Subject: Small dry scroll vacuum pump for our instruments

Hello,

We build leak detectors and mass spectrometers. We need an oil-free scroll pump to back their turbo pumps, because oil vapour spoils our readings. We expect to take 3,000 a year.

It should pump at least 55 L/min and reach 0.5 mbar or lower. The gas is air, nitrogen or helium, sometimes damp. We recover the helium, so none may leak into the room and no room air may leak in. An add-on for drying the pump out after wet samples is fine. The pump must start with the vessel at atmospheric pressure. If the mains fails, the vessel must not fill back through the pump.

Our line comes down from above and the exhaust leaves at the front, both on KF16 flanges (ISO 2861). The exhaust hose can be tugged sideways with 100 N while the pump is bolted down. The bay is 360 mm long, 170 mm wide and 230 mm high, including handle and flanges. The pump stands on a bench or is held by M6 screws. One person carries it in one hand, so keep it under 9 kg.

It runs day and night in rooms from 5 to 40 °C. It plugs into any single-phase supply from 100 to 240 V with a standard C13 cord. Wear parts should last at least 18 months. Our own technicians will change them with hand tools, and they must be able to see when that is due.

You make small vacuum pumps, so you know your shop's limits: a milled contour comes out within about 0.03 mm of its place, and one fitter builds each pump by hand at a bench.

Regards

## Design

**What 55 litres and half a millibar ask of the spiral**

At 3,300 rpm, 55 L/min is 16.7 cm³ a turn if nothing leaks back. Some will, so I aim for about 25 cm³. Reaching 0.5 mbar against the room means a pressure ratio of 2,000, which calls for many turns with narrow gaps.

I choose 4.5 turns at 10 mm pitch, with walls 18 mm high and an orbit radius of 2.5 mm. The last turn is π/2 × (40 + 42.5 + 45 + 47.5) = 275 mm long. Times 5 mm of free width and 18 mm of height, it sweeps 24.7 cm³, or 82 L/min.

Three turns on a smaller plate would need walls 27 mm high for the same volume. At 2.4 mm thick they would be harder to mill true, and there would be fewer turns to hold the pressure.

With 1 bar across it, the 18 mm wall sees 0.1 × 18²/2 × 6/2.4² = 17 MPa at its root, which aluminium 6061-T6 carries easily.

**Gaps at the limit of our shop**

The channel is 7.6 mm wide: 2.4 for the wall, 5 for the orbit and 0.1 on each side. Hard anodising 25 µm thick grows about half its thickness outward on each face, which leaves 0.075 mm.

The drawings allow the flanks to be 0.028 and 0.025 mm out of place, the hub 0.01 and the throw 0.005. If all fall the same way, 0.007 mm is left; with both flanks at the 0.03 mm that our shop holds, nothing is. A tighter gap would risk contact; a wider one leaks.

The wall tops run 0.15 mm from the opposite floors. Filled PTFE strips on foam close that gap and follow their own wear.

**No seal on a turning shaft**

A lip seal on the 17 mm shaft would rub at π × 0.017 × 55 = 2.9 m/s, dry, and leak more as it wears. That fails the helium requirement. Instead a formed 316L bellows, welded at both ends, joins the orbiting scroll to the frame. Crank, bearings and grease lie inside or behind it, in room air.

The bellows flexes at 55 Hz, about 2.6 billion times in 18 months, so its stress must stay low. It is 91 mm long with 24 folds. The end folds move about 3 × 92.5 × 2.5/(24 × 91) = 0.32 mm. With five plies of 0.1 mm I estimate 140 MPa. One 0.5 mm ply would see five times that. Half the length with half the folds would see four times.

**Keeping the scroll from spinning**

The bellows could hold the scroll's angle by itself, but the fitter would have to lock it at the right angle by hand, and any twist left in it would stay as stress. Three small idle cranks take the angle from bored holes instead, and the bellows' rear ring can settle at any angle.

Four cranks on one plate would fight each other over small errors of throw. So the idle cranks float 0.1 mm on O-rings at the hub, and the crankshaft alone places the scroll. At 29.5 mm radius, that float lets the scroll turn by about 0.0034 rad. This moves a spiral flank by only 10/(2π) × 0.0034 = 0.005 mm.

**Thrust and shaking**

Room air in the bellows pushes the scroll forward with π/4 × 92.5² × 0.101 = 680 N. Two double-row angular contact bearings, 17 × 40 × 17.5, carry it, with both rings of each clamped.

The orbiting parts weigh about 950 g by estimate and pull outward with 0.95 × 0.0025 × 346² = 284 N. Three identical sintered weights cancel this: two ahead of the motor and one behind it on the other side, so that the couple cancels too.

**A drive that fits 360 mm**

With the drive wholly behind the bellows, the pump would be about 394 mm long. So the cast hub reaches 69.5 mm forward, mostly inside the bellows, and carries the main bearing there. It is 77 mm in diameter in an 85 mm bore, which leaves at least 1.5 mm at full orbit. A frameless motor, 70 mm in diameter with a 10 mm stack, sits in the rear of the hub.

**Starting in air, stopping under vacuum**

With the inlet at 1 bar, the inner pockets over-compress. A bypass valve one turn before the centre lets them blow off. I estimate that this halves the gas work, from 240 to 120 W.

A check valve at the outlet closes at standstill. Both valves use the same poppet, spring and plug. A third port takes a ballast filter for damp work and is otherwise plugged.

**Power and cooling**

Running takes about 0.35 N·m, or 121 W at the shaft; the motor is rated at 0.75 N·m. A bought 200 W supply accepts 100 to 240 V and is cooled through the ribbed rear cover. A 92 mm fan blows over the fixed scroll, along the frame and out through the drive housing. Mains module, hour meter, bearings, O-rings and screws are bought too.

**Making 3,000 a year**

- Frame and hub are gravity die castings in A356, with 1 mm of stock on their end faces. Pores could leak, so every frame is to be helium tested.
- Both scrolls are milled from 6061-T6. The channel is wider than its cutter and has round ends.
- Drive housing, rear cover, end bell and handle are die cast in A380, with draft and mostly thin walls.
- Cowl and cover are moulded in flame-retardant PC-ABS, 2.5 mm thick.
- Flat plates, tip seals and foam are laser cut. Shafts, flanges and plugs are turned.

**One fitter, one cartridge**

The orbiting scroll, bellows, cranks, hub and motor are built up as a cartridge. Rods through the hub lead the idle cranks into bearings the fitter cannot see. A shim picked in 0.05 mm steps sets the tip gap.

The cartridge slides into the frame from behind. The fixed scroll goes on over dowels that stand out 19 mm, so they guide it before the 18 mm walls meet. The fitter then shifts the hub to the middle of the flanks' play, reams it and pins it. Handle, base, cover, drive housing, cowl and rear cover follow, and the exhaust adapter goes in last.

For new tip seals, a technician removes the adapter, the cowl, the fan's plug and four M5 screws. The dowels bring the scroll back to its place.

**Check against the brief**

- 55 L/min: 82 L/min swept; the speed at the inlet is to be tested.
- 0.5 mbar: to be tested on every pump. I estimate 0.1 mbar at a 0.075 mm flank gap but 0.9 mbar at 0.09 mm, so the widest pairs will fail and must be sorted out. Both scrolls are measured after anodising and matched, thick walls to wide channels; how many pairs still leak or touch has to be worked out.
- Oil-free: met; no grease lies on the gas side.
- Helium tightness: to be tested. Apart from solid metal and the bellows, only welds and still O-rings part gas from room. With the ballast filter on, this need is missed, as the filter lets room air in: the port must be plugged while helium is recovered.
- Damp gas: to be tested, with the ballast filter, which is an accessory.
- Start at atmosphere: to be tested. No filling back: to be tested with the ballast port plugged, but missed with the ballast filter on. The filter sits ahead of the check valve, so it needs a valve that springs shut when the mains fails. Its place under the roof of the bay, 230 − 161 = 69 mm above the port, and its supply from the pump's 48 V have to be worked out. The model doesn't have this valve, and it holds up the release.
- KF16 above and in front: met.
- 100 N on the exhaust: to be tested. A pull at the flange gives 100 × 61/80 = 76 MPa at the adapter's thread relief, but the hose adds lever and tightening adds stress.
- Bay: met, at 325 × 150 × 222 mm. The cord plugs in at the side, where at most 43 mm is left, so the cord needs an angled C13 plug. It isn't in the model yet. Question to the buyer: does such a cord suit you?
- Under 9 kg: met, at 8.05 kg. On the drive housing the handle would stand over 50 mm behind the centre of gravity, and the pump would tip nose down and could slip from the hand. So the handle stands on the frame, on a 3 mm plate across two fins, about 4 mm behind that point by estimate. This tips the pump by about 2°; how level it hangs in one hand is to be tested. The legs rise through two slots in the cover and leave the fingers 43 mm under the grip and 22 mm to the inlet flange. At 150 N, nearly twice the pump's weight, the handle sees about 72 MPa and its plate about 40.
- M6 mounting: four slots 7 mm wide take the screws, but the plate stands 7 mm high on rubber feet. The screws need spacers of that height to clamp against, which the model lacks so far. The cover's sides overhang the front pair, which need an open spanner.
- 5 to 40 °C, day and night: to be tested. I expect the air to warm by about 12 K.
- 100 to 240 V, C13 cord: met by the supply's range and the C14 inlet; the plug's room in the bay is open, as said above.
- Wear parts: hour meter met; hand tools met for the tip seals, but not for the bearings, which are shrunk in; 18 months to be tested, once the life of the bearings under 680 N of thrust and 284 N of pull, and of the bellows and its welds at 140 MPa, has been worked out. Question to the buyer: may the bearings be changed at our works, against an exchange pump?
- 3,000 a year: the processes are chosen for it, but the fitting hours for each pump aren't known and have to be measured. It is missed for the scrolls: how many must be milled for 3,000 good pairs has to be worked out from a measured batch, and this too holds up the release.

These weak spots stay open. The flank gap has no reserve at its worst, before bearing play, warmth and the idle cranks' float are counted; with these added, the gap or the flanks' tolerances must be reset before release. The tip grooves leave lips of only 0.45 mm, which need a milling trial. The bellows should bow sideways at about 1.5 bar by estimate, against 1 bar in use; a pressure test must confirm it. Frame and hub are pinned as a pair and the two scrolls are matched as another, so none of the four can be exchanged singly.

design.py (build123d, millimetres) builds the pieces and their assembly, and ends with product, the parts list, where each made piece names the folder of its shop programs. Part 1 of 3:

FILE: design.py
"""Dry scroll vacuum pump: 65 L/min at 3300 rpm, 120 W, KF16 ports."""
import math
from functools import cache

from build123d import *


# The shaft lies along x. Pieces on it are built about their own z, with y up.
AXIS_Z = 97
UP = (Align.CENTER, Align.CENTER, Align.MIN)
DOWN = (Align.CENTER, Align.CENTER, Align.MAX)
CUT, ASIDE = Mode.SUBTRACT, Mode.PRIVATE
DRAFT, LEAD, EDGE = 1, 0.5, 0.3  # of castings; chamfer at close fits; chamfer where a hand meets


def corners(x, y):
    return [(x, y), (-x, y), (-x, -y), (x, -y)]


def circle_of(radius, count, start=0):
    return [(radius * math.cos(a), radius * math.sin(a)) for k in range(count) for a in [math.radians(start + 360 * k / count)]]


def slope(degrees):
    return math.tan(math.radians(degrees))


# Scrolls: 4.5 turns of a square's involute, 25 cm3 a turn; anodising closes the flank gap to 0.075
THROW, PITCH, FLANK_GAP, TIP_GAP, WRAP_H = 2.5, 10, 0.1, 0.15, 18
WALL_T = PITCH / 2 - THROW - FLANK_GAP
CHANNEL_W = PITCH - WALL_T
FIRST_R, PHASE = PITCH / 2, 270  # radius and start angle of the innermost quarter turn
WRAP_END, CHANNEL_END, GROOVE_RUN, SEAL_RUN = 18, 19.2, (1, 17.5), (1, 17.4)  # in quarter turns; a warm seal grows 6 mm
GROOVE_W, GROOVE_H, SEAL_W, SEAL_T, FOAM_W, FOAM_T = 1.5, 2.35, 1.35, 1.5, 1.6, 1.5

# Fixed scroll
FACE_X, FIXED_T, FIXED_W, FIXED_TOP, FIXED_BOTTOM, FIXED_R = 83, 44, 122, 64, -72, 14
FIN_H, FIN_GAP, FIN_SLOTS = 13, 8, (16, 27.5, 39)
RELIEF_X, RELIEF_Y, RELIEF_H = 47, 39.5, 16  # room for the screw heads
BOLTS, DOWELS, DOWEL_HOLE, DOWEL_SLOT, DOWEL_PRESS = corners(56, 34), corners(49, 43.5)[::2], 19.8, (6, 5.04), 4.98
DOWEL_IN, FRONT_DOWEL, REAR_DOWEL = 7, 26, 16  # the front pair leads the fixed scroll before the wraps meet
DRILLING_Z, DRILLING_D, OUTLET_D, BYPASS_D, EXHAUST_D, BALLAST_D, ORIFICE_D = -26, 5.2, 4.5, 3, 6, 4, 2
OUTLET_Y, BYPASS_Y, BALLAST_Y = -3 / 8 * PITCH, -11 / 8 * PITCH, 15 / 8 * PITCH  # in the middle of the channel
EXHAUST_Y, PORT_DEPTH, PORT_TAP, BALLAST_TAP = -55, 11.5, 9.5, 13.5
MAIN_RING, ORBIT_RING, RING_CORD, GLAND_W, GLAND_H = 114, 76, 2, 2.7, 1.5  # O-rings, squeezed 25%

# Screwed ports, ISO 228 G1/8 and G1/4, and M22x1.5: thread, pitch, O-ring bore
G18, G14, M22 = (9.728, 0.907, 10), (13.157, 1.337, 13), (22, 1.5, 22)
PORT_CORD, PORT_GLAND, PORT_ROOM = 1.5, 1.15, 3.6
PLUG_D, PLUG_H, PLUG_AF, PLUG_L, PLUG_TAP = 16, 3, 14, 6, 7.5
KNOB_D, KNOB_H, KNOB_L, KNOB_AF, KNOB_SOCKET = 17, 11, 12, 6, 8

# KF16 flanges, ISO 2861
KF_D, KF_RIM, KF_RECESS, KF_DEEP, KF_TAPER = 30, 3, 17.2, 2.5, 15
INLET_X, INLET_SEAT, INLET_H, INLET_NECK, INLET_BORE, INLET_COLLAR, INLET_AF, INLET_FLAT, INLET_L = 107, 68, 28, 19, 16, 16, 27, 10, 10
ADAPTER_L, ADAPTER_D, ADAPTER_BORE, ADAPTER_COLLAR, ADAPTER_AF, ADAPTER_FLATS, ADAPTER_NOSE = 59, 17, 9, (19, 3), 15, (-49, -37), 7.5

# Check valve and bypass valve, alike; they open at 0.15 bar
VALVE_DEPTH, LIFT, GUIDE_D, GUIDE_L, GUIDE_BORE, VALVE_RING = 22, 2, 8, 11, 4, (5, 1.5)
POPPET_D, POPPET_HEAD, POPPET_L, POPPET_LIP, POPPET_NECK, STEM_D = 7.4, 3, 17, (5.8, 0.4), 1.4, 3.9
SPRING_D, SPRING_WIRE, SPRING_L = 5, 0.3, VALVE_DEPTH - POPPET_HEAD - GUIDE_L
VALVE_STOP = VALVE_DEPTH - POPPET_L - LIFT

# Bearings: bore, outside, width, inner ring's outside
B3203, B6001, B696 = (17, 40, 17.5, 24), (12, 28, 8, 17.1), (6, 15, 5, 8.9)
# The load turns with the crank: the outer rings are shrunk in (P6) and clamped, which holds them in hot aluminium too; the inner rings slide on and are clamped
BIG_BORE, SYNC_BORE, NIP, PLATE_T = B3203[1] - 0.03, B696[1] - 0.015, 0.2, 3
BIG_SEAT, REAR_SEAT, SYNC_SEAT = B3203[0] - 0.01, B6001[0] + 0.01, B696[0] + 0.005
CREEP_RING, CREEP_GROOVE = (B6001[1], 1.5), (30.5, 2)  # keeps the sliding rear ring from turning

# Orbiting scroll and sync cranks, which float 0.1 on an O-ring at the hub's end and carry no thrust
ORBIT_D, ORBIT_PLATE, ORBIT_BACK_D, ORBIT_T, ORBIT_FLOOR, ORBIT_GLAND_Z, SHOULDER_D = 102, 6, 80, 25, 4, 9, 34
SYNCS, SYNC_WEB_D, SYNC_RELIEF, SYNC_PASS, SYNC_PLAY = circle_of(29.5, 3, 90), 8.5, 12, 14, 0.4
SYNC_FLOAT, SYNC_RING, SYNC_GROOVE, SYNC_PILOT = B696[0] - 0.2, (4, 1), (4.3, 1.3), (2, 3)
FLANGE_D, FLANGE_FIT, CLAMP_D, FLANGE_SCREWS = 83, 0.05, 82.5, circle_of(30, 6)

# Bellows: long and of thin plies, so that the orbit bends it by 140 MPa at most and 1 bar inside doesn't bow it
BELLOWS_OD, BELLOWS_ID, FOLDS, PLIES, PLY, CUFF_D, CUFF_L = 100, 85, 24, 5, 0.1, 86, 3
LIP_T, LIP_Z, LIP_GROOVE = 0.5, 1.5, (2.5, 1.5)  # weld lips, as thick as the cuffs
RING_OD, RING_T, RECESS_D, RECESS_H = 121.9, 3, 122, 3.05

# Frame, hub and end bell
FRAME_L, FRAME_R, FRAME_BORE, LUG_W, STOCK, FRAME_FACED = 102, 64, 112, 13, 1, 76
FRAME_FINS = [(30, 70, 10), (-30, 70, 10), (0, -72, 6), (22, -68, 6), (-22, -68, 6)]  # place, tip, thickness; the top pair carries the handle
RAIL_Y, RAIL_WEB, RAIL_W, RAIL_H, RAIL_L, BOSS_D = 52, 7.5, 13, 13, 109, 32
SIDE_X, SIDE_SEAT, SIDE_FLAT = 134, 61.5, 28
HUB_D, HUB_L, HUB_T, HUB_FLANGE_R, HUB_SHOULDER, HUB_ROOM, HUB_SINK = 77, 69.5, 10, 61, 2.5, 68, 5
HUB_VENT, HUB_VENT_D, SIGHT_D, HUB_CLIPS = (29, 0), 4, 7, corners(10.5, 53)[2:]
PLATE_D, PLATE_EAR, PLATE_SCREWS, PLATE_SINK, STATOR_SCREW_Z, STATOR_SCREW_SINK = 50, 10, circle_of(26, 3, 30), 3, 4, 15
PILOT_D, PILOT_H, PILOT_FIT, BELL_D, BELL_BORE, BELL_WALL, BELL_BOSS, BELL_EAR, BELL_EAR_T, BELL_NOTCH = 74, 2, 0.02, 77, 69, 3, 35, 10, 4, (12, 5)
BELL_SCREWS, CASE_SCREWS = circle_of(43, 3, 90), corners(36, 38)
BELL_POSTS, BELL_POST_D, BELL_POST_TAP = circle_of(27, 3, 90)[:2], 8, 7.5  # for the clips of the meter lead and the mains lead
HUB_TAPS = [*BELL_SCREWS, *CASE_SCREWS, *HUB_CLIPS]

# Shaft train: two weights ahead of the motor and one behind it cancel the scroll's force and couple
COLLAR_D, COLLAR_L, PIN_TAP, WASHER_D, CSK_D, SHAFT_D, SHIM_T, SPACER_T, THREAD_D, NUT_H, SHAFT_FIT = 22, 5, 11, 23, 11.2, 16, 1, 2, 15, 5, 0.03
WEIGHT_R, WEIGHT_HUB, WEIGHT_T, SLEEVE_D, SLEEVE_L, SLEEVE_STEP, SLEEVE_LIP = 31.5, 12.5, 17.5, 25, 31, 5.5, 43
KEY_B, KEY_SLOT, KEY_DEEP, KEY_HUB, KEYS = 5, 5.05, 3, 2.3, [(47, 40, -90), (96, 12, 90)]  # DIN 6885: middle, length, side
UNDERCUT_D, UNDERCUT_W, SINTER_PLAY = 16.6, 2, 0.1
MOTOR_OD, MOTOR_ID, MOTOR_BORE, MOTOR_STACK, MOTOR_END, MOTOR_GAP, ROTOR_OVER, WAVE_H = 70, 51, 40, 10, 5, 0.6, 2, 1.4
STATOR_BORE, LEADS_R = MOTOR_OD + 0.03, 41

# Stations along the shaft
FRONT_X = FACE_X - FIXED_T
ORBIT_X = FACE_X + TIP_GAP
BACK_X = ORBIT_X + ORBIT_T
FLANGE_X = BACK_X + NIP
BELLOWS_X = ORBIT_X + ORBIT_PLATE + LIP_Z
HUB_X = FACE_X + FRAME_L
NOSE_X = HUB_X - HUB_L
MAIN_X = NOSE_X + HUB_SHOULDER
PLATE_X = MAIN_X + B3203[2]
WEIGHT_X = PLATE_X + 2 * SPACER_T
SLEEVE_X = WEIGHT_X + 2 * WEIGHT_T
STATOR_X = SLEEVE_X + SLEEVE_STEP + ROTOR_OVER
NUT_X = SLEEVE_X + SLEEVE_L + WEIGHT_T
REAR_X = NUT_X + NUT_H + 2
CASE_X = HUB_X + HUB_T
RING_X = HUB_X - RING_T
BELLOWS_L = RING_X - BELLOWS_X
SYNC_WEB = (NOSE_X - BACK_X - SYNC_PLAY) / 2
BELL_H = REAR_X - 1 - CASE_X
BELL_SEAT = REAR_X + B6001[2] + WAVE_H - CASE_X
BELL_END = BELL_SEAT + BELL_WALL
CREEP_Z = REAR_X + B6001[2] / 2 - CASE_X

# Cowl
SHELL = 2.5
COWL_L, COWL_PLAN = 98, [(0, 49.5), (14, 57.5), (31, 63), (60, 66.7), (98, 68)]
COWL_TOP, COWL_CHIN, COWL_BOTTOM, STEP_X, COWL_R, COWL_EDGE = (174.5, 177.5), (57.5, 56.5), (16.5, 15), 31, 5, 4
GRILLE_Z, GRILLE_ROWS, GRILLE_PITCH, GRILLE_COLUMN, SLOT_L, SLOT_SHORT, SLOT_W = 115, 10, 9.4, 32.5, 27, 17, 6.3
WELLS, WELL_D, WELL_WALL = [(y, z) for y in (54.5, -54.5) for z in (142.5, 45)], 11, 2
STRIP_W, STRIP_TOP, TOP_HOLE, EXHAUST_HOLE, INLET_GAP = 22, 180.5, 18.5, 20, 31.6
FAN_S, FAN_T, FAN_P, FAN_X = 92, 25, 82.5, 10
SHROUD_S, SHROUD_T, SHROUD_X = 92.8, 1.5, 12  # the fan draws through the grille only

# Cover
COVER_X, COVER_W, COVER_Z, COVER_R, COVER_DRAFT, COVER_OPEN, SIDE_HOLE = 98.5, 136, (23.5, 172.5), 8, 1, 116, 21
HANDLE_GAP = 10  # slots for the handle's legs
COVER_SCREWS, COVER_BOSS = [(y, z) for y in (59.5, -59.5) for z in (166, 30)], (8, 14)
COVER_L = CASE_X - COVER_X

# Drive housing and rear cover
CASE_L, CASE_W, CASE_Z, CASE_R, CASE_WALL, CASE_FRONT, GUSSET, CORNER_IN, CASE_SPLIT = 102, 97, (12.5, 172.5), 8, 2.5, 3.5, 9.5, 4.8, 46
FINS, FIN_Z, FIN_PITCH, FIN_OUT, FIN_ROOT, FIN_VENTS, VENT_D = 10, 99, 8.8, 14.5, 2.6, (74.5, 82.5), 3.5
RIBS, RIB_PITCH, RIB_RUN, RIB_W, RIB_H = 8, 9.6, (21, 97), 4.5, 2
HOLLOW_W, HOLLOW_Z, HOLLOW_X, LOUVRES, LOUVRE_PITCH, LOUVRE = 85, 155, (12, 19), 11, 6.6, (9, 2.6)
METER_AT, METER_SIZE, METER_SCREWS = (47, 151), (34, 16), 45
IEC_AT, IEC_SIZE, IEC_CUT, IEC_PANEL = (49, 39), (51.5, 31), (47.5, 27.5), 2
EARTH_POINTS = [(34, 30), (-34, 30), (-20, 142)]  # one each for inlet, power supply and rear cover
LID_EARTH_AT, EARTH_H, WASHER_T, AIR_WINDOW = (24, 164), 8, 0.9, (50, 42, 41)
LID_RIBS, LID_PITCH, LID_RIB_H, LID_POST_H = 13, 8, 5, 6
PSU_Z, PSU_SIZE, PSU_HOLES, PSU_BASE, PSU_PAD = 129, (80, 56, 34), (72, 48), 3, 2  # cooled through its base by the ribbed rear cover
BOARD_Z, BOARD_SIZE, BOARD_HOLES, BOARD_T = 60, (82, 74), (74, 66), 1.6
BOARD_PLUGS = {"supply": (-22, 30), "motor": (0, -30), "hall": (23.5, -31), "fan": (-25, -31), "meter": (25, 31)}
GROW = CASE_L * slope(DRAFT)
LID_SCREWS = [(s * (CASE_W / 2 + GROW - CORNER_IN), z) for s in (1, -1) for z in (CASE_Z[0] - GROW + CORNER_IN, CASE_Z[1] + GROW - CORNER_IN)]
LID_POSTS, PSU_SCREWS = [[(y, middle + z) for y, z in corners(a / 2, b / 2)] for middle, (a, b) in ((BOARD_Z, BOARD_HOLES), (PSU_Z, PSU_HOLES))]
NEAR_WALL = Plane(origin=(0, -CASE_W / 2, 0), x_dir=(1, -slope(DRAFT), 0), z_dir=(-slope(DRAFT), -1, 0))

# Handle and base
HANDLE_X, HANDLE_SPAN, HANDLE_H, HANDLE_T, HANDLE_R = 148, 96, 58, 7, 10  # close to the centre of gravity
HANDLE_SEAT, HANDLE_PLATE, HANDLE_SCREWS = 64, (32, 106), corners(11, 30)
BASE_X, BASE_L, BASE_W, BASE_T, BASE_R, FOOT_H, FOOT_D = 181, 174, 150, 3, 6, 7, 12
FEET, BASE_SLOTS, BASE_SLOT = corners(78, 68), corners(53, 68), (17, 7)
BASE_SCREWS = [(x, y) for x in (107, 175) for y in (RAIL_Y - RAIL_W / 2, RAIL_W / 2 - RAIL_Y)]
FOOT_Y = FOOT_H + BASE_T - AXIS_Z
HANDLE_Z = AXIS_Z + HANDLE_SEAT + BASE_T  # its plate is cut from the base's sheet

# Wiring
VH_PITCH, VH_SOCKET, XH_SOCKET = 3.96, (8.9, 7), (7.7, 6.1, 5)  # JST VH and XH
PSU_SOCKETS = {"mains": (24, 5), "output": (-24, 2)}  # place, poles
TAG_T, TAG_L, TAG_Z, TAG_TURNS, TAB_X, TAB_H = 0.8, 17, 1.65, (110, 70, 0), 6, 11  # ring lugs, turned clear of the housing's screws; the rear cover's earth tab
LEAD_CLIP, SMALL_CLIP, CLIP_LEG, BAND_T, LEGS_T = 5, 3, 8, 1.2, 2.4  # P-clips, which squeeze the leads' sleeves
THICK_LEAD, THIN_LEAD = 5, 3.4  # over the sleeves of the motor's leads and of a pair
FLOOR_MOUNT, WALL_MOUNT, MOUNT_S, MOUNT_H = (28, 22), (34, 60), 19, 4.6  # tie mounts in the drive housing, each between two cast beads
BEAD_D, BEAD_L, BEAD_SUNK = 5, 44, 1
BEADS = [at for side in ((MOUNT_S + BEAD_D) / 2, -(MOUNT_S + BEAD_D) / 2)
         for at in ((FLOOR_MOUNT[1] + side, CASE_Z[0] + CASE_WALL - BEAD_SUNK), (CASE_W / 2 - CASE_WALL + BEAD_SUNK, WALL_MOUNT[1] + side))]
FORK_AT, FORK_GAP, FORK_RIB, FORK_L, FORK_BARB = (FIN_SLOTS[1], 46), 3, (1.5, 6), 5, 0.2  # in the cowl, facing a slot between the scroll's fins
TIE_BRIDGES, TIE_BRIDGE_W, TIE_SLOT = [(135, -12), (165, 20)], 4, (6, 3)  # in the base plate


def spiral(start, end, side=0, phase=PHASE):
    """Start, middle and end of each arc of the spiral; side moves it outward."""
    arcs = []
    for k in range(int(start), math.ceil(end)):
        centre = Vector(-PITCH / 8, PITCH / 8).rotate(Axis.Z, phase + 90 * k)
        a, b = max(k, start), min(k + 1, end)
        arcs.append([centre + Vector(FIRST_R + k * PITCH / 4 + side, 0).rotate(Axis.Z, phase + 90 * t) for t in (a, (a + b) / 2, b)])
    return arcs


def band(start, end, width, phase=PHASE):
    """A strip along the spiral, with round ends."""
    outer, inner = spiral(start, end, width / 2, phase), spiral(start, end, -width / 2, phase)
    with BuildSketch() as strip:
        with BuildLine():
            for arc in outer + inner:
                ThreePointArc(*arc)
            for a, b in ((outer[-1][2], inner[-1][2]), (inner[0][0], outer[0][0])):
                ThreePointArc(a, (a + b) / 2 + (a - b).rotate(Axis.Z, 90) / 2, b)
        make_face()
    return strip.sketch


def turned(profile):
    """A solid of revolution about z, from (diameter, z) points."""
    with BuildPart() as solid:
        with BuildSketch(Plane.XZ):
            Polygon(*[(d / 2, z) for d, z in profile], align=None)
        revolve(axis=Axis.Z)
    return solid.part


def ring(inner, outer, z0, z1):
    return turned([(inner, z0), (outer, z0), (outer, z1), (inner, z1)])


def drilled(d, depth):
    """A drilled hole with its point, down from z = 0."""
    return turned([(0, 0), (d, 0), (d, -depth), (0, -depth - d / 2 * slope(20))])


def tapped(d, pitch, depth, spare=2):
    """A blind tapped hole, down from z = 0."""
    core = d - pitch
    return turned([(0, 0), (d, 0), (d, -depth), (core, -depth), (core, -depth - spare), (0, -depth - spare - core / 2 * slope(20))])


def port(thread, depth, floor):
    """A tapped port with a flat floor and a gland for its O-ring, down from z = 0."""
    d, pitch, bore = thread
    core = round(d - pitch, 1)
    return turned([(0, 0), (bore + PORT_ROOM, 0), (bore + PORT_ROOM, -PORT_GLAND), (d, -PORT_GLAND), (d, -depth), (core, -depth), (core, -floor), (0, -floor)])


def spigot(thread, length):
    """Profile of a port's male thread and its relief, up from the shoulder at z = 0."""
    d, pitch, _ = thread
    root, relief = round(d - 1.45 * pitch, 1), round(1.5 * pitch, 1)
    return [(root, 0), (root, relief), (d, relief), (d, length - (d - root) / 2), (root, length)]


def drafted(section, amount, angle):
    """A sketch extruded with draft; a positive angle narrows it as it goes."""
    prisms = []
    for face in section.faces():
        plane = Plane(face)
        prism = Solid.extrude(face, plane.z_dir * amount)
        sides = prism.faces().filter_by(lambda f: abs(f.normal_at().dot(plane.z_dir)) < 0.5)
        prisms.append(prism.draft(sides, plane, angle if amount > 0 else -angle))
    return prisms


def facing(origin, normal):
    return Location(Plane(origin=origin, z_dir=normal))


def at_z(points, z, down=False):
    return [Pos(x, y, z) * Rot(180 * down, 0, 0) for x, y in points]


def fixed_outline():
    with BuildSketch() as outline:
        with Locations((0, (FIXED_TOP + FIXED_BOTTOM) / 2)):
            RectangleRounded(FIXED_W, FIXED_TOP - FIXED_BOTTOM, FIXED_R)
    return outline.sketch


def fixed_reliefs():
    with BuildSketch() as reliefs:
        with GridLocations(2 * RELIEF_X + 26, 0, 2, 1):
            RectangleRounded(26, 2 * RELIEF_Y, FIN_GAP / 2 + 0.5)
    return reliefs.sketch


def dowel_slot():
    """The second dowel of a pair stands in a slot that points at the first."""
    x, y = DOWELS[1]
    with BuildSketch() as slot:
        with Locations((x, y)):
            SlotOverall(*DOWEL_SLOT, rotation=math.degrees(math.atan2(y, x)))
    return slot.sketch


def make_fixed_scroll():
    with BuildPart() as scroll:
        extrude(fixed_outline(), amount=-FIXED_T)
        with Locations(*[(s * x, 0, -FIXED_T) for x in FIN_SLOTS for s in (1, -1)]):
            Box(FIN_GAP, 2 * FIXED_W, FIN_H, align=UP, mode=CUT)
        extrude(Pos(0, 0, -FIXED_T) * fixed_reliefs(), amount=RELIEF_H, mode=CUT)
        extrude(band(0, CHANNEL_END, CHANNEL_W), amount=WRAP_H, dir=(0, 0, -1), mode=CUT)
        extrude(band(*GROOVE_RUN, GROOVE_W, PHASE + 180), amount=GROOVE_H, dir=(0, 0, -1), mode=CUT)
        add(ring(MAIN_RING, MAIN_RING + 2 * GLAND_W, -GLAND_H, 0), mode=CUT)
        with Locations(*BOLTS):
            Hole(5.5 / 2)
        with Locations(DOWELS[0]):
            add(drilled(5, DOWEL_HOLE), mode=CUT)
        extrude(dowel_slot(), amount=-DOWEL_HOLE, mode=CUT)
        with Locations(*at_z([(y, z - AXIS_Z) for y, z in WELLS], -FIXED_T, down=True)):
            add(tapped(4, 0.7, 10), mode=CUT)
        # The gas leaves the centre, runs down the spine, lifts the check valve and turns forward to the exhaust port
        with Locations((0, OUTLET_Y)):
            add(drilled(OUTLET_D, -DRILLING_Z), mode=CUT)
        with Locations(facing((0, FIXED_BOTTOM, DRILLING_Z), (0, -1, 0))):
            add([port(G18, PLUG_TAP, VALVE_DEPTH), drilled(DRILLING_D, OUTLET_Y - FIXED_BOTTOM + 1)], mode=CUT)
        with Locations(facing((0, EXHAUST_Y, -FIXED_T), (0, 0, -1))):
            add([port(G14, PORT_TAP, PORT_DEPTH), drilled(EXHAUST_D, FIXED_T + DRILLING_Z)], mode=CUT)
        # At a high inlet pressure the pockets blow off into the spine one turn before the centre, which halves the work
        with Locations(facing((0, BYPASS_Y, -FIXED_T), (0, 0, -1))):
            add([port(G18, PLUG_TAP, VALVE_DEPTH), drilled(BYPASS_D, FIXED_T - WRAP_H + 1)], mode=CUT)
        # Gas ballast, into a half-compressed pocket; the port also takes the G1/8 stud, 8 long (ISO 1179), of a filter with a metering jet
        with Locations((0, BALLAST_Y)):
            add(drilled(ORIFICE_D, -DRILLING_Z - 1), mode=CUT)
        with Locations(facing((0, FIXED_TOP, DRILLING_Z), (0, 1, 0))):
            add([port(G18, BALLAST_TAP, BALLAST_TAP + 2), drilled(BALLAST_D, FIXED_TOP - BALLAST_Y + 1.5)], mode=CUT)
    return scroll.part


def mouth(d, z=0):
    """Profile of a seat's lead-in, down from z."""
    return [(d + 2 * LEAD, z), (d, z - LEAD)]


def sync_seat():
    d, depth = SYNC_BORE, B696[2]
    return turned([(0, 0), *mouth(d), (d, -depth), (SYNC_RELIEF, -depth), (SYNC_RELIEF, -depth - 1), (0, -depth - 1)])


def make_orbiting_scroll():
    seat = ORBIT_T + NIP - B3203[2]
    with BuildPart() as scroll:
        add(turned([(0, 0), (ORBIT_D, 0), (ORBIT_D, ORBIT_PLATE), (ORBIT_BACK_D, ORBIT_PLATE), (ORBIT_BACK_D, ORBIT_T - LEAD), (ORBIT_BACK_D - 2 * LEAD, ORBIT_T),
                    *mouth(BIG_BORE, ORBIT_T), (BIG_BORE, seat), (SHOULDER_D, seat), (SHOULDER_D, ORBIT_FLOOR), (0, ORBIT_FLOOR)]))
        extrude(band(0, WRAP_END, WALL_T), amount=WRAP_H, dir=(0, 0, -1))
        extrude(Pos(0, 0, -WRAP_H) * band(*GROOVE_RUN, GROOVE_W), amount=GROOVE_H, dir=(0, 0, 1), mode=CUT)
        add(ring(ORBIT_BACK_D - 2 * GLAND_H, ORBIT_D, ORBIT_GLAND_Z, ORBIT_GLAND_Z + GLAND_W), mode=CUT)
        with Locations(*at_z(SYNCS, ORBIT_T)):
            add(sync_seat(), mode=CUT)
        with Locations(*at_z(FLANGE_SCREWS, ORBIT_T)):
            add(tapped(4, 0.7, 10), mode=CUT)
    return scroll.part


def make_tip_seal(width=SEAL_W, thickness=SEAL_T):
    with BuildPart() as seal:
        extrude(band(*SEAL_RUN, width), amount=thickness, dir=(0, 0, 1))
    return seal.part


def make_seal_backing():
    """Self-adhesive foam, squeezed 33% under the tip seal; it is wider than its groove, and holds the seal in."""
    return make_tip_seal(FOAM_W, FOAM_T)


FLANGE_L, FLANGE_BORE = ORBIT_T + NIP - ORBIT_PLATE, ORBIT_BACK_D + FLANGE_FIT
FLANGE = [(FLANGE_D, FLANGE_L), (FLANGE_D, LIP_Z + CUFF_L + 1), (BELLOWS_ID, LIP_Z + CUFF_L), (BELLOWS_ID, LIP_Z), (CUFF_D, LIP_Z), (CUFF_D, LIP_Z - LIP_T),
          (FLANGE_D, LIP_Z - LIP_T), (FLANGE_D, 0)]
FLANGE_LEAD = [(FLANGE_BORE + 1.2, 0), (FLANGE_BORE, 2)]


def make_bellows_flange():
    """A sleeve on the orbiting scroll's back; the bellows' front cuff slides over its spigot and is welded to the lip."""
    return turned([*FLANGE, *FLANGE_LEAD, (FLANGE_BORE, FLANGE_L)])


def make_clamp_plate():
    """It clamps the bellows flange at its rim and the orbiting bearing at its bore."""
    with BuildPart() as plate:
        add(ring(SHOULDER_D, CLAMP_D, 0, PLATE_T))
        with Locations(*SYNCS):
            Hole(SYNC_PASS / 2)
        with Locations(*FLANGE_SCREWS):
            Hole(4.5 / 2)
    return plate.part


def bearing_plate_blank():
    with BuildPart() as blank:
        with BuildSketch() as outline:
            Circle(PLATE_D / 2)
            for x, y in PLATE_SCREWS:
                SlotCenterPoint((0.8 * x, 0.8 * y), (x, y), PLATE_EAR)
            fillet(inside_corners(outline), 1)
            Circle(SHOULDER_D / 2, mode=CUT)
        extrude(amount=PLATE_T)
    return blank.part


def make_bearing_plate():
    """It clamps the main bearing's outer ring on its shoulder."""
    with BuildPart() as plate:
        add(bearing_plate_blank())
        with Locations(*PLATE_SCREWS):
            Hole(4 / 2)  # tapped M4
    return plate.part


def make_bellows():
    return ring(BELLOWS_ID, BELLOWS_OD, 0, BELLOWS_L)


def make_bellows_ring():
    """The bellows' rear cuff lies in its bore and is welded to the lip. Its O-ring holds it at any angle, so that the bellows goes in untwisted."""
    (wide, deep), lip = LIP_GROOVE, CUFF_D + 2 * LIP_T
    return turned([(CUFF_D, 0), (RING_OD, 0), (RING_OD, RING_T), (lip + 2 * wide, RING_T), (lip + 2 * wide, RING_T - deep), (lip, RING_T - deep),
                   (lip, RING_T - LIP_T), (CUFF_D, RING_T - LIP_T)])


def lugs(width):
    with BuildSketch() as four:
        for bolt, dowel in zip(BOLTS, corners(*DOWELS[0])):
            SlotCenterPoint(((bolt[0] + dowel[0]) / 2, (bolt[1] + dowel[1]) / 2), bolt, width)
    return four.sketch


def inside_corners(section):
    return [v for v in section.vertices() if sum(section.face().is_inside(Vector(v) + Vector(*p)) for p in circle_of(0.5, 24, 4)) > 13]


@cache
def frame_casting():
    """Drafted both ways from the plane through the inlet's axis."""
    parting = Plane.XY.offset(INLET_X - FACE_X)
    front, rear = INLET_X - FACE_X + STOCK, HUB_X - INLET_X + STOCK
    with BuildSketch(parting) as section:
        Circle(FRAME_R)
        add(lugs(LUG_W))
        for x, tip, thick in FRAME_FINS:
            with Locations((x, tip / 2)):
                SlotOverall(abs(tip), thick, rotation=90)
        with Locations((0, (FOOT_Y - 25) / 2)), GridLocations(2 * RAIL_Y - RAIL_W, 0, 2, 1):
            RectangleRounded(RAIL_WEB, -FOOT_Y - 35, 2)
        fillet(inside_corners(section), 2)
    with BuildSketch(parting) as rails:
        with Locations((0, FOOT_Y + RAIL_H / 2 - 1.5 * STOCK)), GridLocations(2 * RAIL_Y - RAIL_W, 0, 2, 1):
            RectangleRounded(RAIL_W, RAIL_H + 2, 2)
    with BuildPart() as casting:
        for sketch, length in ((section, rear), (section, -front), (rails, RAIL_L - parting.origin.Z), (rails, -front)):
            add(drafted(sketch.sketch, length, DRAFT))
        with Locations(facing((0, INLET_SEAT + STOCK, parting.origin.Z), (0, 1, 0))):
            add(turned([(0, 0.6), (BOSS_D, 0), (BOSS_D, -20), (0, -20)]))
        add(frame_core(), mode=CUT)
    return casting.part


def frame_core():
    length = FRAME_L + 2 * STOCK
    return turned([(0, -STOCK), (FRAME_BORE, -STOCK), (FRAME_BORE - 2 * length * slope(DRAFT), length - STOCK), (0, length - STOCK)])


def make_frame():
    with BuildPart() as frame:
        add(frame_casting())
        split(bisect_by=Plane.XY)
        split(bisect_by=Plane.ZX.offset(FOOT_Y))
        with Locations((0, 0, FRAME_L)):
            Cylinder(FRAME_FACED, STOCK, align=UP, mode=CUT)
            Cylinder(RECESS_D / 2, RECESS_H, align=DOWN, mode=CUT)
        add(ring(MAIN_RING, MAIN_RING + 2 * GLAND_W, FRAME_L - RING_T - GLAND_H, FRAME_L), mode=CUT)
        for z in (0, FRAME_L):
            with Locations(*at_z(BOLTS, z, down=not z)):
                add(tapped(5, 0.8, 14), mode=CUT)
            with Locations(*at_z(DOWELS, z, down=not z)):
                add(drilled(DOWEL_PRESS, DOWEL_IN + 1), mode=CUT)
        with Locations(*[facing((y, FOOT_Y, x - FACE_X), (0, -1, 0)) for x, y in BASE_SCREWS]):
            add(tapped(5, 0.8, 9), mode=CUT)
        with Locations(facing((0, INLET_SEAT, INLET_X - FACE_X), (0, 1, 0))):
            Cylinder(BOSS_D / 2 + 1, 2 * STOCK, align=UP, mode=CUT)
            add(port(M22, 19, 20), mode=CUT)
        with Locations((0, HANDLE_SEAT, HANDLE_X - FACE_X)):
            Box(80, 10, HANDLE_PLATE[0] + 1, align=(Align.CENTER, Align.MIN, Align.CENTER), mode=CUT)
        with Locations(*[facing((y, HANDLE_SEAT, HANDLE_X - FACE_X + x), (0, 1, 0)) for x, y in HANDLE_SCREWS]):
            add(tapped(4, 0.7, 8, 1.5), mode=CUT)
        with Locations(Plane(origin=(-SIDE_SEAT, 0, SIDE_X - FACE_X), x_dir=(0, 1, 0), z_dir=(-1, 0, 0))):
            Box(40, SIDE_FLAT, 5, align=UP, mode=CUT)
            add(port(G18, 11, 12), mode=CUT)
    return frame.part


HUB_FLOOR = PLATE_X - NIP - HUB_X


def hub_core():
    floor = HUB_FLOOR + STOCK
    core = turned([(0, HUB_T + STOCK), (HUB_ROOM - 2, HUB_T + STOCK), (HUB_ROOM - 4.5, floor), (SHOULDER_D - 2, floor), (SHOULDER_D - 3, -HUB_L - STOCK), (0, -HUB_L - STOCK)])
    return core.fillet(2, core.edges().filter_by_position(Axis.Z, floor - 0.1, floor + 0.1))


@cache
def hub_casting():
    with BuildSketch(Plane.XY.offset(HUB_T + STOCK)) as section:
        Circle(HUB_FLANGE_R)
        add(lugs(LUG_W - 1))
        fillet(inside_corners(section), 3)
    with BuildPart() as casting:
        add(drafted(section.sketch, -HUB_T - 2 * STOCK, 2 * DRAFT))
        add(turned([(0, -STOCK), (HUB_D + 5.2, -STOCK), (HUB_D + 2.2, -HUB_L - STOCK), (0, -HUB_L - STOCK)]))
        fillet([e for e in casting.edges().filter_by(GeomType.CIRCLE) if abs(e.radius - HUB_D / 2 - 2.6) < 0.01], 2)
        add(hub_core(), mode=CUT)
    return casting.part


STATOR_SEAT = [*mouth(PILOT_D, HUB_T), (PILOT_D, HUB_T - PILOT_H - 0.5), *mouth(STATOR_BORE, HUB_T - PILOT_H - 0.5), (STATOR_BORE, STATOR_X - HUB_X), (HUB_ROOM, STATOR_X - HUB_X)]
MAIN_SEAT = [(HUB_ROOM, HUB_FLOOR), *mouth(BIG_BORE, HUB_FLOOR), (BIG_BORE, MAIN_X - HUB_X)]


def make_hub():
    with BuildPart() as hub:
        add(hub_casting())
        add(turned([(HUB_D, -HUB_L), (HUB_D, 0), (200, 0), (200, HUB_T), *STATOR_SEAT, *MAIN_SEAT, (SHOULDER_D, MAIN_X - HUB_X), (SHOULDER_D, -HUB_L)]), mode=Mode.INTERSECT)
        with Locations(*at_z(SYNCS, -HUB_L, down=True)):
            add(sync_seat(), mode=CUT)
            Hole(SIGHT_D / 2, PLATE_X - NOSE_X)  # a rod through here stands in the sync crank's pilot hole and leads it in
        with Locations(*at_z(PLATE_SCREWS, -HUB_L, down=True)):
            CounterBoreHole(4.5 / 2, 8 / 2, PLATE_SINK, PLATE_X - NOSE_X)
        with Locations(*at_z(BOLTS, HUB_T)):
            CounterBoreHole(5.5 / 2, 5, HUB_SINK, HUB_T)
        with Locations(*at_z(DOWELS, HUB_T)):
            Hole(5 / 2, HUB_T)
        with Locations(*at_z(HUB_TAPS, HUB_T)):
            Hole(4 / 2, HUB_T)  # tapped M4
        with Locations(*at_z([HUB_VENT], -HUB_L, down=True)):
            Hole(HUB_VENT_D / 2, PLATE_X - NOSE_X)  # keeps the inside of the bellows at room pressure
        with Locations(facing((HUB_FLANGE_R, 0, STATOR_SCREW_Z), (1, 0, 0))):
            CounterBoreHole(4 / 2, 4.5 / 2, STATOR_SCREW_SINK, HUB_FLANGE_R - HUB_ROOM / 2)  # tapped M4, for the screw that holds the stator
    return hub.part


def bell_room():
    seat, shrink = B6001[1], 2 * BELL_H * slope(DRAFT)
    return turned([(0, -PILOT_H), (BELL_BORE, -PILOT_H), (BELL_BORE - shrink, BELL_H - 3), (BELL_BORE - shrink - 6, BELL_H),
                   (seat - 0.4, BELL_H), (seat - 1.5, BELL_SEAT), (0, BELL_SEAT)])


@cache
def bell_casting():
    top, skin = BELL_H + BELL_WALL, STOCK / 2
    with BuildSketch(Plane.XY.offset(-skin)) as foot:
        Circle(BELL_D / 2 + 0.5)
        for x, y in BELL_SCREWS:
            SlotCenterPoint((0.8 * x, 0.8 * y), (x, y), BELL_EAR)
        fillet(inside_corners(foot), 2)
    with BuildPart() as casting:
        add(drafted(foot.sketch, BELL_EAR_T + skin, 2 * DRAFT))
        add(turned([(0, -PILOT_H), (PILOT_D + 0.8, -PILOT_H), (PILOT_D + 1, -skin), (BELL_D, -skin), (BELL_D - 2, top - 4), (BELL_D - 10, top),
                    (BELL_BOSS + 1, top), (BELL_BOSS, BELL_END), (0, BELL_END)]))
        with Locations(*at_z(BELL_POSTS, top)):
            Cone(BELL_POST_D / 2 + 0.5, BELL_POST_D / 2, BELL_END - top, align=UP)
        fillet([e for e in casting.edges().filter_by(GeomType.CIRCLE).filter_by_position(Axis.Z, top - 0.1, top + 0.1) if 2 * e.radius < BELL_BOSS + 2], 1)
        add(bell_room(), mode=CUT)
    return casting.part


BELL_PILOT = [(PILOT_D - PILOT_FIT - 0.6, -PILOT_H), (PILOT_D - PILOT_FIT, 0.3 - PILOT_H), (PILOT_D - PILOT_FIT, 0)]
BELL_BEARING = [(B6001[1] + 2 * LEAD, BELL_H), (B6001[1], BELL_H + LEAD), (B6001[1], BELL_SEAT)]


def make_end_bell():
    with BuildPart() as bell:
        add(bell_casting())
        add([turned([*BELL_PILOT, (120, 0), (120, -PILOT_H)]), turned([(0, BELL_H), *BELL_BEARING, (0, BELL_SEAT)])], mode=CUT)
        add(ring(0, CREEP_GROOVE[0], CREEP_Z - CREEP_GROOVE[1] / 2, CREEP_Z + CREEP_GROOVE[1] / 2), mode=CUT)
        with Locations(*at_z(BELL_SCREWS, BELL_EAR_T)):
            Hole(4.5 / 2, BELL_EAR_T)
        with Locations((0, -BELL_D / 2, BELL_NOTCH[1])):
            Box(BELL_NOTCH[0], 16, BELL_NOTCH[1] + PILOT_H, align=DOWN, mode=CUT)  # for the motor's leads
        with Locations(*at_z(BELL_POSTS, BELL_END)):
            add(tapped(4, 0.7, BELL_POST_TAP), mode=CUT)
    return bell.part


SEAT_L, THREAD_Z, TAIL_Z, PIN_Z = WEIGHT_X - MAIN_X - 0.5, NUT_X - MAIN_X, REAR_X - MAIN_X, FLANGE_X - MAIN_X
PIN_END, TAIL_END = PIN_Z - B3203[2] + NIP, TAIL_Z + B6001[2]
SHAFT = [(COLLAR_D, -COLLAR_L), (COLLAR_D, -SHIM_T), (BIG_SEAT, -SHIM_T), (BIG_SEAT, SEAT_L - 0.5), (SHAFT_D - SHAFT_FIT, SEAT_L), (SHAFT_D - SHAFT_FIT, THREAD_Z - 2.5),
         (13.6, THREAD_Z - 2.5), (13.6, THREAD_Z - 0.5), (THREAD_D, THREAD_Z - 0.5), (THREAD_D, TAIL_Z - 0.6), (13.8, TAIL_Z), (REAR_SEAT, TAIL_Z),
         (REAR_SEAT, TAIL_END - 0.5), (REAR_SEAT - 1, TAIL_END)]
PIN = [(COLLAR_D, -COLLAR_L), (COLLAR_D, PIN_Z), (BIG_SEAT, PIN_Z), (BIG_SEAT, PIN_END + LEAD), (BIG_SEAT - 2 * LEAD, PIN_END)]
CENTRE_D, CENTRE_H = 4, 3.46


def key_seat(z, side):
    """On the floor of a keyway, x along the shaft."""
    return Rot(0, 0, side) * Location(Plane(origin=(SHAFT_D / 2 - KEY_DEEP, 0, z), x_dir=(0, 0, 1), z_dir=(1, 0, 0)))


def make_crankshaft():
    with BuildPart() as shaft:
        add(turned([(0, -COLLAR_L), *SHAFT, (CENTRE_D, TAIL_END), (0, TAIL_END - CENTRE_H)]))
        add(ring(UNDERCUT_D, COLLAR_D, -SHIM_T, UNDERCUT_W - SHIM_T), mode=CUT)
        with Locations((0, THROW)):
            add(turned([(0, -COLLAR_L), *PIN, (0, PIN_END)]))
        with Locations(*at_z([(0, THROW)], PIN_END, down=True)):
            add(tapped(5, 0.8, PIN_TAP), mode=CUT)
        for z, length, side in KEYS:
            with BuildSketch(key_seat(z, side)):
                SlotOverall(length, KEY_B)
            extrude(amount=KEY_B, mode=CUT)
    return shaft.part


WASHER_BORE = [(CSK_D, PLATE_T), (5.5, PLATE_T - (CSK_D - 5.5) / 2), (5.5, 0)]


def make_crank_washer():
    """It clamps the orbiting bearing's inner ring on the crank pin."""
    return turned([(WASHER_D, 0), (WASHER_D, PLATE_T), *WASHER_BORE])


SYNC_END, SYNC_RING_Z = SYNC_WEB + B696[2], SYNC_WEB + SYNC_PLAY + 2


def sync_half(journal):
    return [(SYNC_WEB_D, 0), (SYNC_WEB_D, SYNC_WEB), (journal, SYNC_WEB), (journal, SYNC_END - 0.8), (journal - 1.6, SYNC_END)]


def make_sync_crank():
    root, wide = SYNC_GROOVE
    with BuildPart() as crank:
        add(turned([(0, 0), *sync_half(SYNC_FLOAT), (0, SYNC_END)]))
        add(ring(root, SYNC_WEB_D, SYNC_RING_Z - wide / 2, SYNC_RING_Z + wide / 2), mode=CUT)
        with Locations((0, 0, SYNC_END)):
            add(drilled(*SYNC_PILOT), mode=CUT)
        with Locations(Pos(0, THROW) * Rot(180, 0, 0)):
            add(turned([(0, 0), *sync_half(SYNC_SEAT), (0, SYNC_END)]))
    return crank.part


def keyed_bore(play=0):
    with BuildSketch() as bore:
        Circle((SHAFT_D + play) / 2)
        RectangleRounded(SHAFT_D / 2 + KEY_HUB, KEY_SLOT + play, 0.2, align=(Align.MIN, Align.CENTER))
    return bore.sketch


def weight_outline():
    with BuildSketch() as outline:
        Circle(WEIGHT_R)
        split(bisect_by=Plane.YZ)
        Circle(WEIGHT_HUB)
        fillet([v for v in outline.vertices() if abs(v.X) < 0.01], 2)
    return outline.sketch


def make_counterweight():
    with BuildPart() as weight:
        extrude(weight_outline() - keyed_bore(SINTER_PLAY), amount=WEIGHT_T, dir=(0, 0, 1))
    return weight.part


ROTOR_END = SLEEVE_STEP + MOTOR_STACK + 2 * ROTOR_OVER
SLEEVE = [(SLEEVE_LIP, 0), (SLEEVE_LIP, SLEEVE_STEP), (MOTOR_BORE - SHAFT_FIT, SLEEVE_STEP), (MOTOR_BORE - SHAFT_FIT, ROTOR_END - 0.5),
          (MOTOR_BORE - 1, ROTOR_END), (SLEEVE_D, ROTOR_END), (SLEEVE_D, SLEEVE_L)]


def make_rotor_sleeve():
    with BuildPart() as sleeve:
        add(turned([(SHAFT_D - 1, LEAD + 0.5), (SHAFT_D + 2 * LEAD, 0), *SLEEVE, (SHAFT_D - 1, SLEEVE_L)]))
        extrude(keyed_bore(), amount=SLEEVE_L, dir=(0, 0, 1), mode=CUT)
    return sleeve.part


def kf_flange(length, neck, bore):
    """Profiles of the recess, rim and back of a KF16 flange whose face lies at z = -length, from its bore round to its neck."""
    floor = KF_DEEP - length
    recess = [(bore, floor + EDGE), (bore + 2 * EDGE, floor), (KF_RECESS, floor), (KF_RECESS, EDGE - length), (KF_RECESS + 2 * EDGE, -length)]
    rim = [(KF_D - 2 * EDGE, -length), (KF_D, EDGE - length)]
    back = [(KF_D, KF_RIM - EDGE - length), *[(d, KF_RIM + (KF_D - d) / 2 * slope(KF_TAPER) - length) for d in (KF_D - 2 * EDGE, neck)]]
    return recess, rim, back


def flats(across, z0, z1):
    with BuildPart() as pair:
        with Locations(*[(s * (across / 2 + 5), 0, z0) for s in (1, -1)]):
            Box(10, 40, z1 - z0, align=UP)
    return pair.part


def shoulder(d):
    """Profile of the edge of a collar that seats at z = 0."""
    return [(d, -EDGE), (d - 2 * EDGE, 0)]


COLLAR_TOP = [(KF_D - 2 * EDGE, -INLET_COLLAR), (KF_D, EDGE - INLET_COLLAR)]


def make_inlet_flange():
    recess, rim, back = kf_flange(INLET_H, INLET_NECK, INLET_BORE)
    with BuildPart() as inlet:
        add(turned([*recess, *rim, *back, (INLET_NECK, -INLET_COLLAR), *COLLAR_TOP, *shoulder(KF_D), *spigot(M22, INLET_L), (INLET_BORE, INLET_L)]))
        add(flats(INLET_AF, -INLET_COLLAR, INLET_FLAT - INLET_COLLAR), mode=CUT)
    return inlet.part


def make_exhaust_adapter():
    (collar, high), (recess, rim, back) = ADAPTER_COLLAR, kf_flange(ADAPTER_L, ADAPTER_D, ADAPTER_BORE)
    with BuildPart() as adapter:
        add(turned([*recess, *rim, *back, (ADAPTER_D, -high - 2.5), (collar, -high), *shoulder(collar), *spigot(G14, ADAPTER_NOSE), (ADAPTER_BORE, ADAPTER_NOSE)]))
        add(flats(ADAPTER_AF, *ADAPTER_FLATS), mode=CUT)
    return adapter.part


def hexagon(across):
    return RegularPolygon(across / 2, 6, major_radius=False, mode=ASIDE)


def make_port_plug(nose=((0, PLUG_L),)):
    """A socket reaches its hexagon through the hole in the cover."""
    with BuildPart() as plug:
        add(turned([(0, -PLUG_H), (PLUG_AF, -PLUG_H), (PLUG_D, 0.5 - PLUG_H), (PLUG_D, 0), *spigot(G18, PLUG_L), *nose]))
        with BuildSketch():
            add(hexagon(PLUG_AF))
        extrude(amount=VALVE_DEPTH, both=True, mode=Mode.INTERSECT)
    return plug.part


GUIDE = [(GUIDE_D, PLUG_L), (GUIDE_D, GUIDE_L)]


def make_valve_plug():
    """It keeps a valve in the fixed scroll: it seats the spring, and guides and stops the poppet."""
    return make_port_plug([*GUIDE, (GUIDE_BORE + 2 * LEAD, GUIDE_L), (GUIDE_BORE, GUIDE_L - LEAD), (GUIDE_BORE, VALVE_STOP), (0, VALVE_STOP)])


def make_ballast_plug():
    """Turned by a key through the hole in the cowl; once unscrewed, its knurled head stands out of that hole."""
    with BuildPart() as plug:
        add(turned([(0, -KNOB_H), (KNOB_D, -KNOB_H), (KNOB_D, 0), *spigot(G18, KNOB_L), (0, KNOB_L)]))
        with Locations(*at_z([(0, 0)], -KNOB_H, down=True)):
            add(drilled(KNOB_AF, KNOB_SOCKET + 1), mode=CUT)
        with BuildSketch(Plane.XY.offset(-KNOB_H)):
            add(hexagon(KNOB_AF))
        extrude(amount=KNOB_SOCKET, mode=CUT)
    return plug.part


POPPET = [(STEM_D - 0.8, -POPPET_L), (STEM_D, 0.4 - POPPET_L), (STEM_D, -POPPET_HEAD), (POPPET_D, -POPPET_HEAD), (POPPET_D, -POPPET_NECK)]

def make_poppet():
    """An O-ring on its neck seals on the floor of the port."""
    (lip, thick), neck = POPPET_LIP, VALVE_RING[0]
    return turned([(0, -POPPET_L), *POPPET, (neck, -POPPET_NECK), (neck, -thick), (lip, -thick), (lip, 0), (0, 0)])


def make_valve_spring():
    return ring(SPRING_D - 2 * SPRING_WIRE, SPRING_D, 0, SPRING_L)


def pins(places, x, d, length, angle):
    """Drafted pins along x, from the plane x."""
    with BuildSketch(Plane.YZ.offset(x), mode=ASIDE) as ends:
        with Locations(*places):
            Circle(d / 2)
    return drafted(ends.sketch, length, angle)


def drafted_box(width, heights, radius, x, length, angle):
    """A box with round edges along x, from the plane x."""
    with BuildSketch(Plane.YZ.offset(x), mode=ASIDE) as end:
        with Locations((0, sum(heights) / 2)):
            RectangleRounded(width, heights[1] - heights[0], radius)
    return drafted(end.sketch, length, angle)[0]


def cowl_body(wall):
    """The cowl's outside, or the room that lies one wall inside it."""
    with BuildPart() as body:
        with BuildSketch(Plane.XZ) as side:
            Polygon((wall, COWL_CHIN[0] + wall), (STEP_X + wall, COWL_CHIN[1] + wall), (STEP_X + wall, COWL_BOTTOM[0] + wall),
                    (COWL_L, COWL_BOTTOM[1] + wall), (COWL_L, COWL_TOP[1] - wall), (wall, COWL_TOP[0] - wall), align=None)
            front = side.vertices().filter_by(lambda v: v.X < COWL_L - 1).sort_by(Axis.Y)
            fillet([front[0], *front[2:]], COWL_R - wall)
            fillet(side.vertices().sort_by_distance(front[1])[0], 1 + wall)
        extrude(amount=COVER_W, both=True)
        plan = Edge.make_spline([Vector(x, y) for x, y in COWL_PLAN])
        points = [plan @ t + (plan % t).rotate(Axis.Z, -90) * wall for t in (0, 0.15, 0.3, 0.5, 0.75, 1)]
        points = [points[0] - (plan % 0) * 3, *points[1:-1], points[-1] + (plan % 1) * 3]
        with BuildSketch():
            with BuildLine():
                Spline(*points)
                Polyline(points[0], (points[0].X, 0), (points[-1].X, 0), points[-1])
            make_face()
            mirror(about=Plane.XZ)
        extrude(amount=2 * AXIS_Z, mode=Mode.INTERSECT)
        sides = body.faces().filter_by(GeomType.EXTRUSION)
        fillet([e for f in sides for e in f.edges() if e.center().X < COWL_L - 1], COWL_EDGE - wall)
        add(drafted_box(STRIP_W - 2 * wall, (STRIP_TOP - 12 + wall, STRIP_TOP - wall), 3.2 - wall, COWL_L, FACE_X + DRILLING_Z + wall - COWL_L, 0.7))
    return body.part


FAN_SCREWS = [(y, GRILLE_Z + z) for y, z in corners(FAN_P / 2, FAN_P / 2)]


def lead_fork():
    """Two barbed ribs behind the cowl's step, between which the fan's lead is pressed."""
    thick, high = FORK_RIB
    with BuildPart() as fork:
        with BuildSketch(mode=ASIDE) as root:
            with Locations(((FORK_GAP + thick) / 2, 0)):
                Rectangle(thick, high)
        add(drafted(root.sketch, FORK_L, 0.75))
        with Locations((FORK_GAP / 2 + 0.7 - FORK_BARB, 0, FORK_L - 1)):
            Cylinder(0.7, high - 1, rotation=(90, 0, 0))
        mirror(about=Plane.YZ)
    return Plane.YZ.offset(STEP_X + SHELL) * Pos(*FORK_AT) * fork.part


@cache
def cowl_parts():
    """Outside, room, openings from the front, notches from the back, and the hole in the top."""
    outside, inside = [drafted_box(side, (GRILLE_Z - side / 2, GRILLE_Z + side / 2), (side - FAN_S) / 2 + 4, SHROUD_X, -SHROUD_X, angle)
                       for side, angle in ((SHROUD_S + 2 * SHROUD_T, -0.75), (SHROUD_S, 0.75))]
    shroud = outside - inside
    with BuildPart() as room:
        add(cowl_body(SHELL))
        add(pins(WELLS, FRONT_X, WELL_D + 2 * WELL_WALL, -FRONT_X, -0.75) + pins(FAN_SCREWS, FAN_X, 7, -FAN_X, -1), mode=CUT)
        add([shroud, lead_fork()], mode=CUT)
        add(pins(FAN_SCREWS, FAN_X, 2.9, 1.8 - FAN_X, 0.5))
    with BuildPart() as openings:
        with BuildSketch(Plane.YZ.offset(-1), mode=ASIDE) as grille:
            for row in range(GRILLE_ROWS):
                for column in (-1, 0, 1):
                    length = SLOT_SHORT if column and row in (0, GRILLE_ROWS - 1) else SLOT_L
                    with Locations((column * (GRILLE_COLUMN - (SLOT_L - length) / 2), GRILLE_Z + (row - (GRILLE_ROWS - 1) / 2) * GRILLE_PITCH)):
                        SlotOverall(length, SLOT_W)
        add(drafted(grille.sketch, SHELL + 1.5, 3))
        add(pins(WELLS, FRONT_X - SHELL, WELL_D, -FRONT_X, -0.75) + pins(WELLS, FRONT_X + 0.5, 4.6, -4, -2))
        add(pins([(0, AXIS_Z + EXHAUST_Y)], STEP_X + SHELL + 0.5, EXHAUST_HOLE, -4, -2))
    with BuildPart() as notches:
        with Locations((INLET_X, 0, COWL_TOP[0] - 3)):
            Cylinder(INLET_GAP / 2, 40, align=UP)
        with BuildSketch(Plane.XY.offset(COWL_BOTTOM[1] + 6)):  # round the frame's rails
            Polygon((FACE_X - 2, -RAIL_Y - 1.5), (COWL_L + 1, -RAIL_Y - 3), (COWL_L + 1, RAIL_Y + 3), (FACE_X - 2, RAIL_Y + 1.5), align=None)
        extrude(amount=-40)
    hole = Pos(FACE_X + DRILLING_Z, 0, COWL_TOP[0] - 3) * Cone(TOP_HOLE / 2 - 0.2, TOP_HOLE / 2 + 0.8, 30, align=UP)
    return cowl_body(0), room.part, openings.part, notches.part, hole


def hollowed(body, *cuts):
    with BuildPart() as shell:
        add(body)
        for cut in cuts:
            add(cut, mode=CUT)
    return shell.part


def make_cowl():
    return hollowed(*cowl_parts())


@cache
def cover_parts():
    """Outside, room, openings from the back, notches from the front, and the side hole."""
    low, high = COVER_Z
    with BuildPart() as room:
        add(drafted_box(COVER_W - 2 * SHELL, (low + SHELL, high - SHELL), COVER_R - SHELL, 0, COVER_L, COVER_DRAFT))
        add(pins(COVER_SCREWS, COVER_L - COVER_BOSS[1], COVER_BOSS[0], COVER_BOSS[1], -1), mode=CUT)
    slot_end = HANDLE_X + HANDLE_GAP / 2 - COVER_X
    with BuildPart() as openings:
        add(pins(COVER_SCREWS, COVER_L + 0.5, 3.5, -COVER_BOSS[1] - 1, 0.5))
    with BuildPart() as notches:
        with BuildSketch(Plane.XY.offset(high - 5)):
            with Locations((INLET_X - COVER_X, 0)):
                Circle(INLET_GAP / 2)
            Polygon((-1, -INLET_GAP / 2 - 0.5), (INLET_X - COVER_X + 1, 0.05 - INLET_GAP / 2), (INLET_X - COVER_X + 1, INLET_GAP / 2 - 0.05), (-1, INLET_GAP / 2 + 0.5), align=None)
            with GridLocations(0, HANDLE_SPAN, 1, 2):  # the cover slides on past the handle's legs
                Polygon((-1, -HANDLE_GAP / 2 - 0.5), (slot_end, -HANDLE_GAP / 2), (slot_end, HANDLE_GAP / 2), (-1, HANDLE_GAP / 2 + 0.5), align=None)
        extrude(amount=40)
        add(drafted_box(COVER_OPEN, (low - 40, low + 10), 6, 0, COVER_L, 3))
    hole = facing((SIDE_X - COVER_X, 4 - COVER_W / 2, AXIS_Z), (0, -1, 0)) * Cone(SIDE_HOLE / 2 - 0.1, SIDE_HOLE / 2 + 0.8, 25, align=UP)
    return drafted_box(COVER_W, COVER_Z, COVER_R, 0, COVER_L, COVER_DRAFT), room.part, openings.part, notches.part, hole


def make_cover():
    return hollowed(*cover_parts())
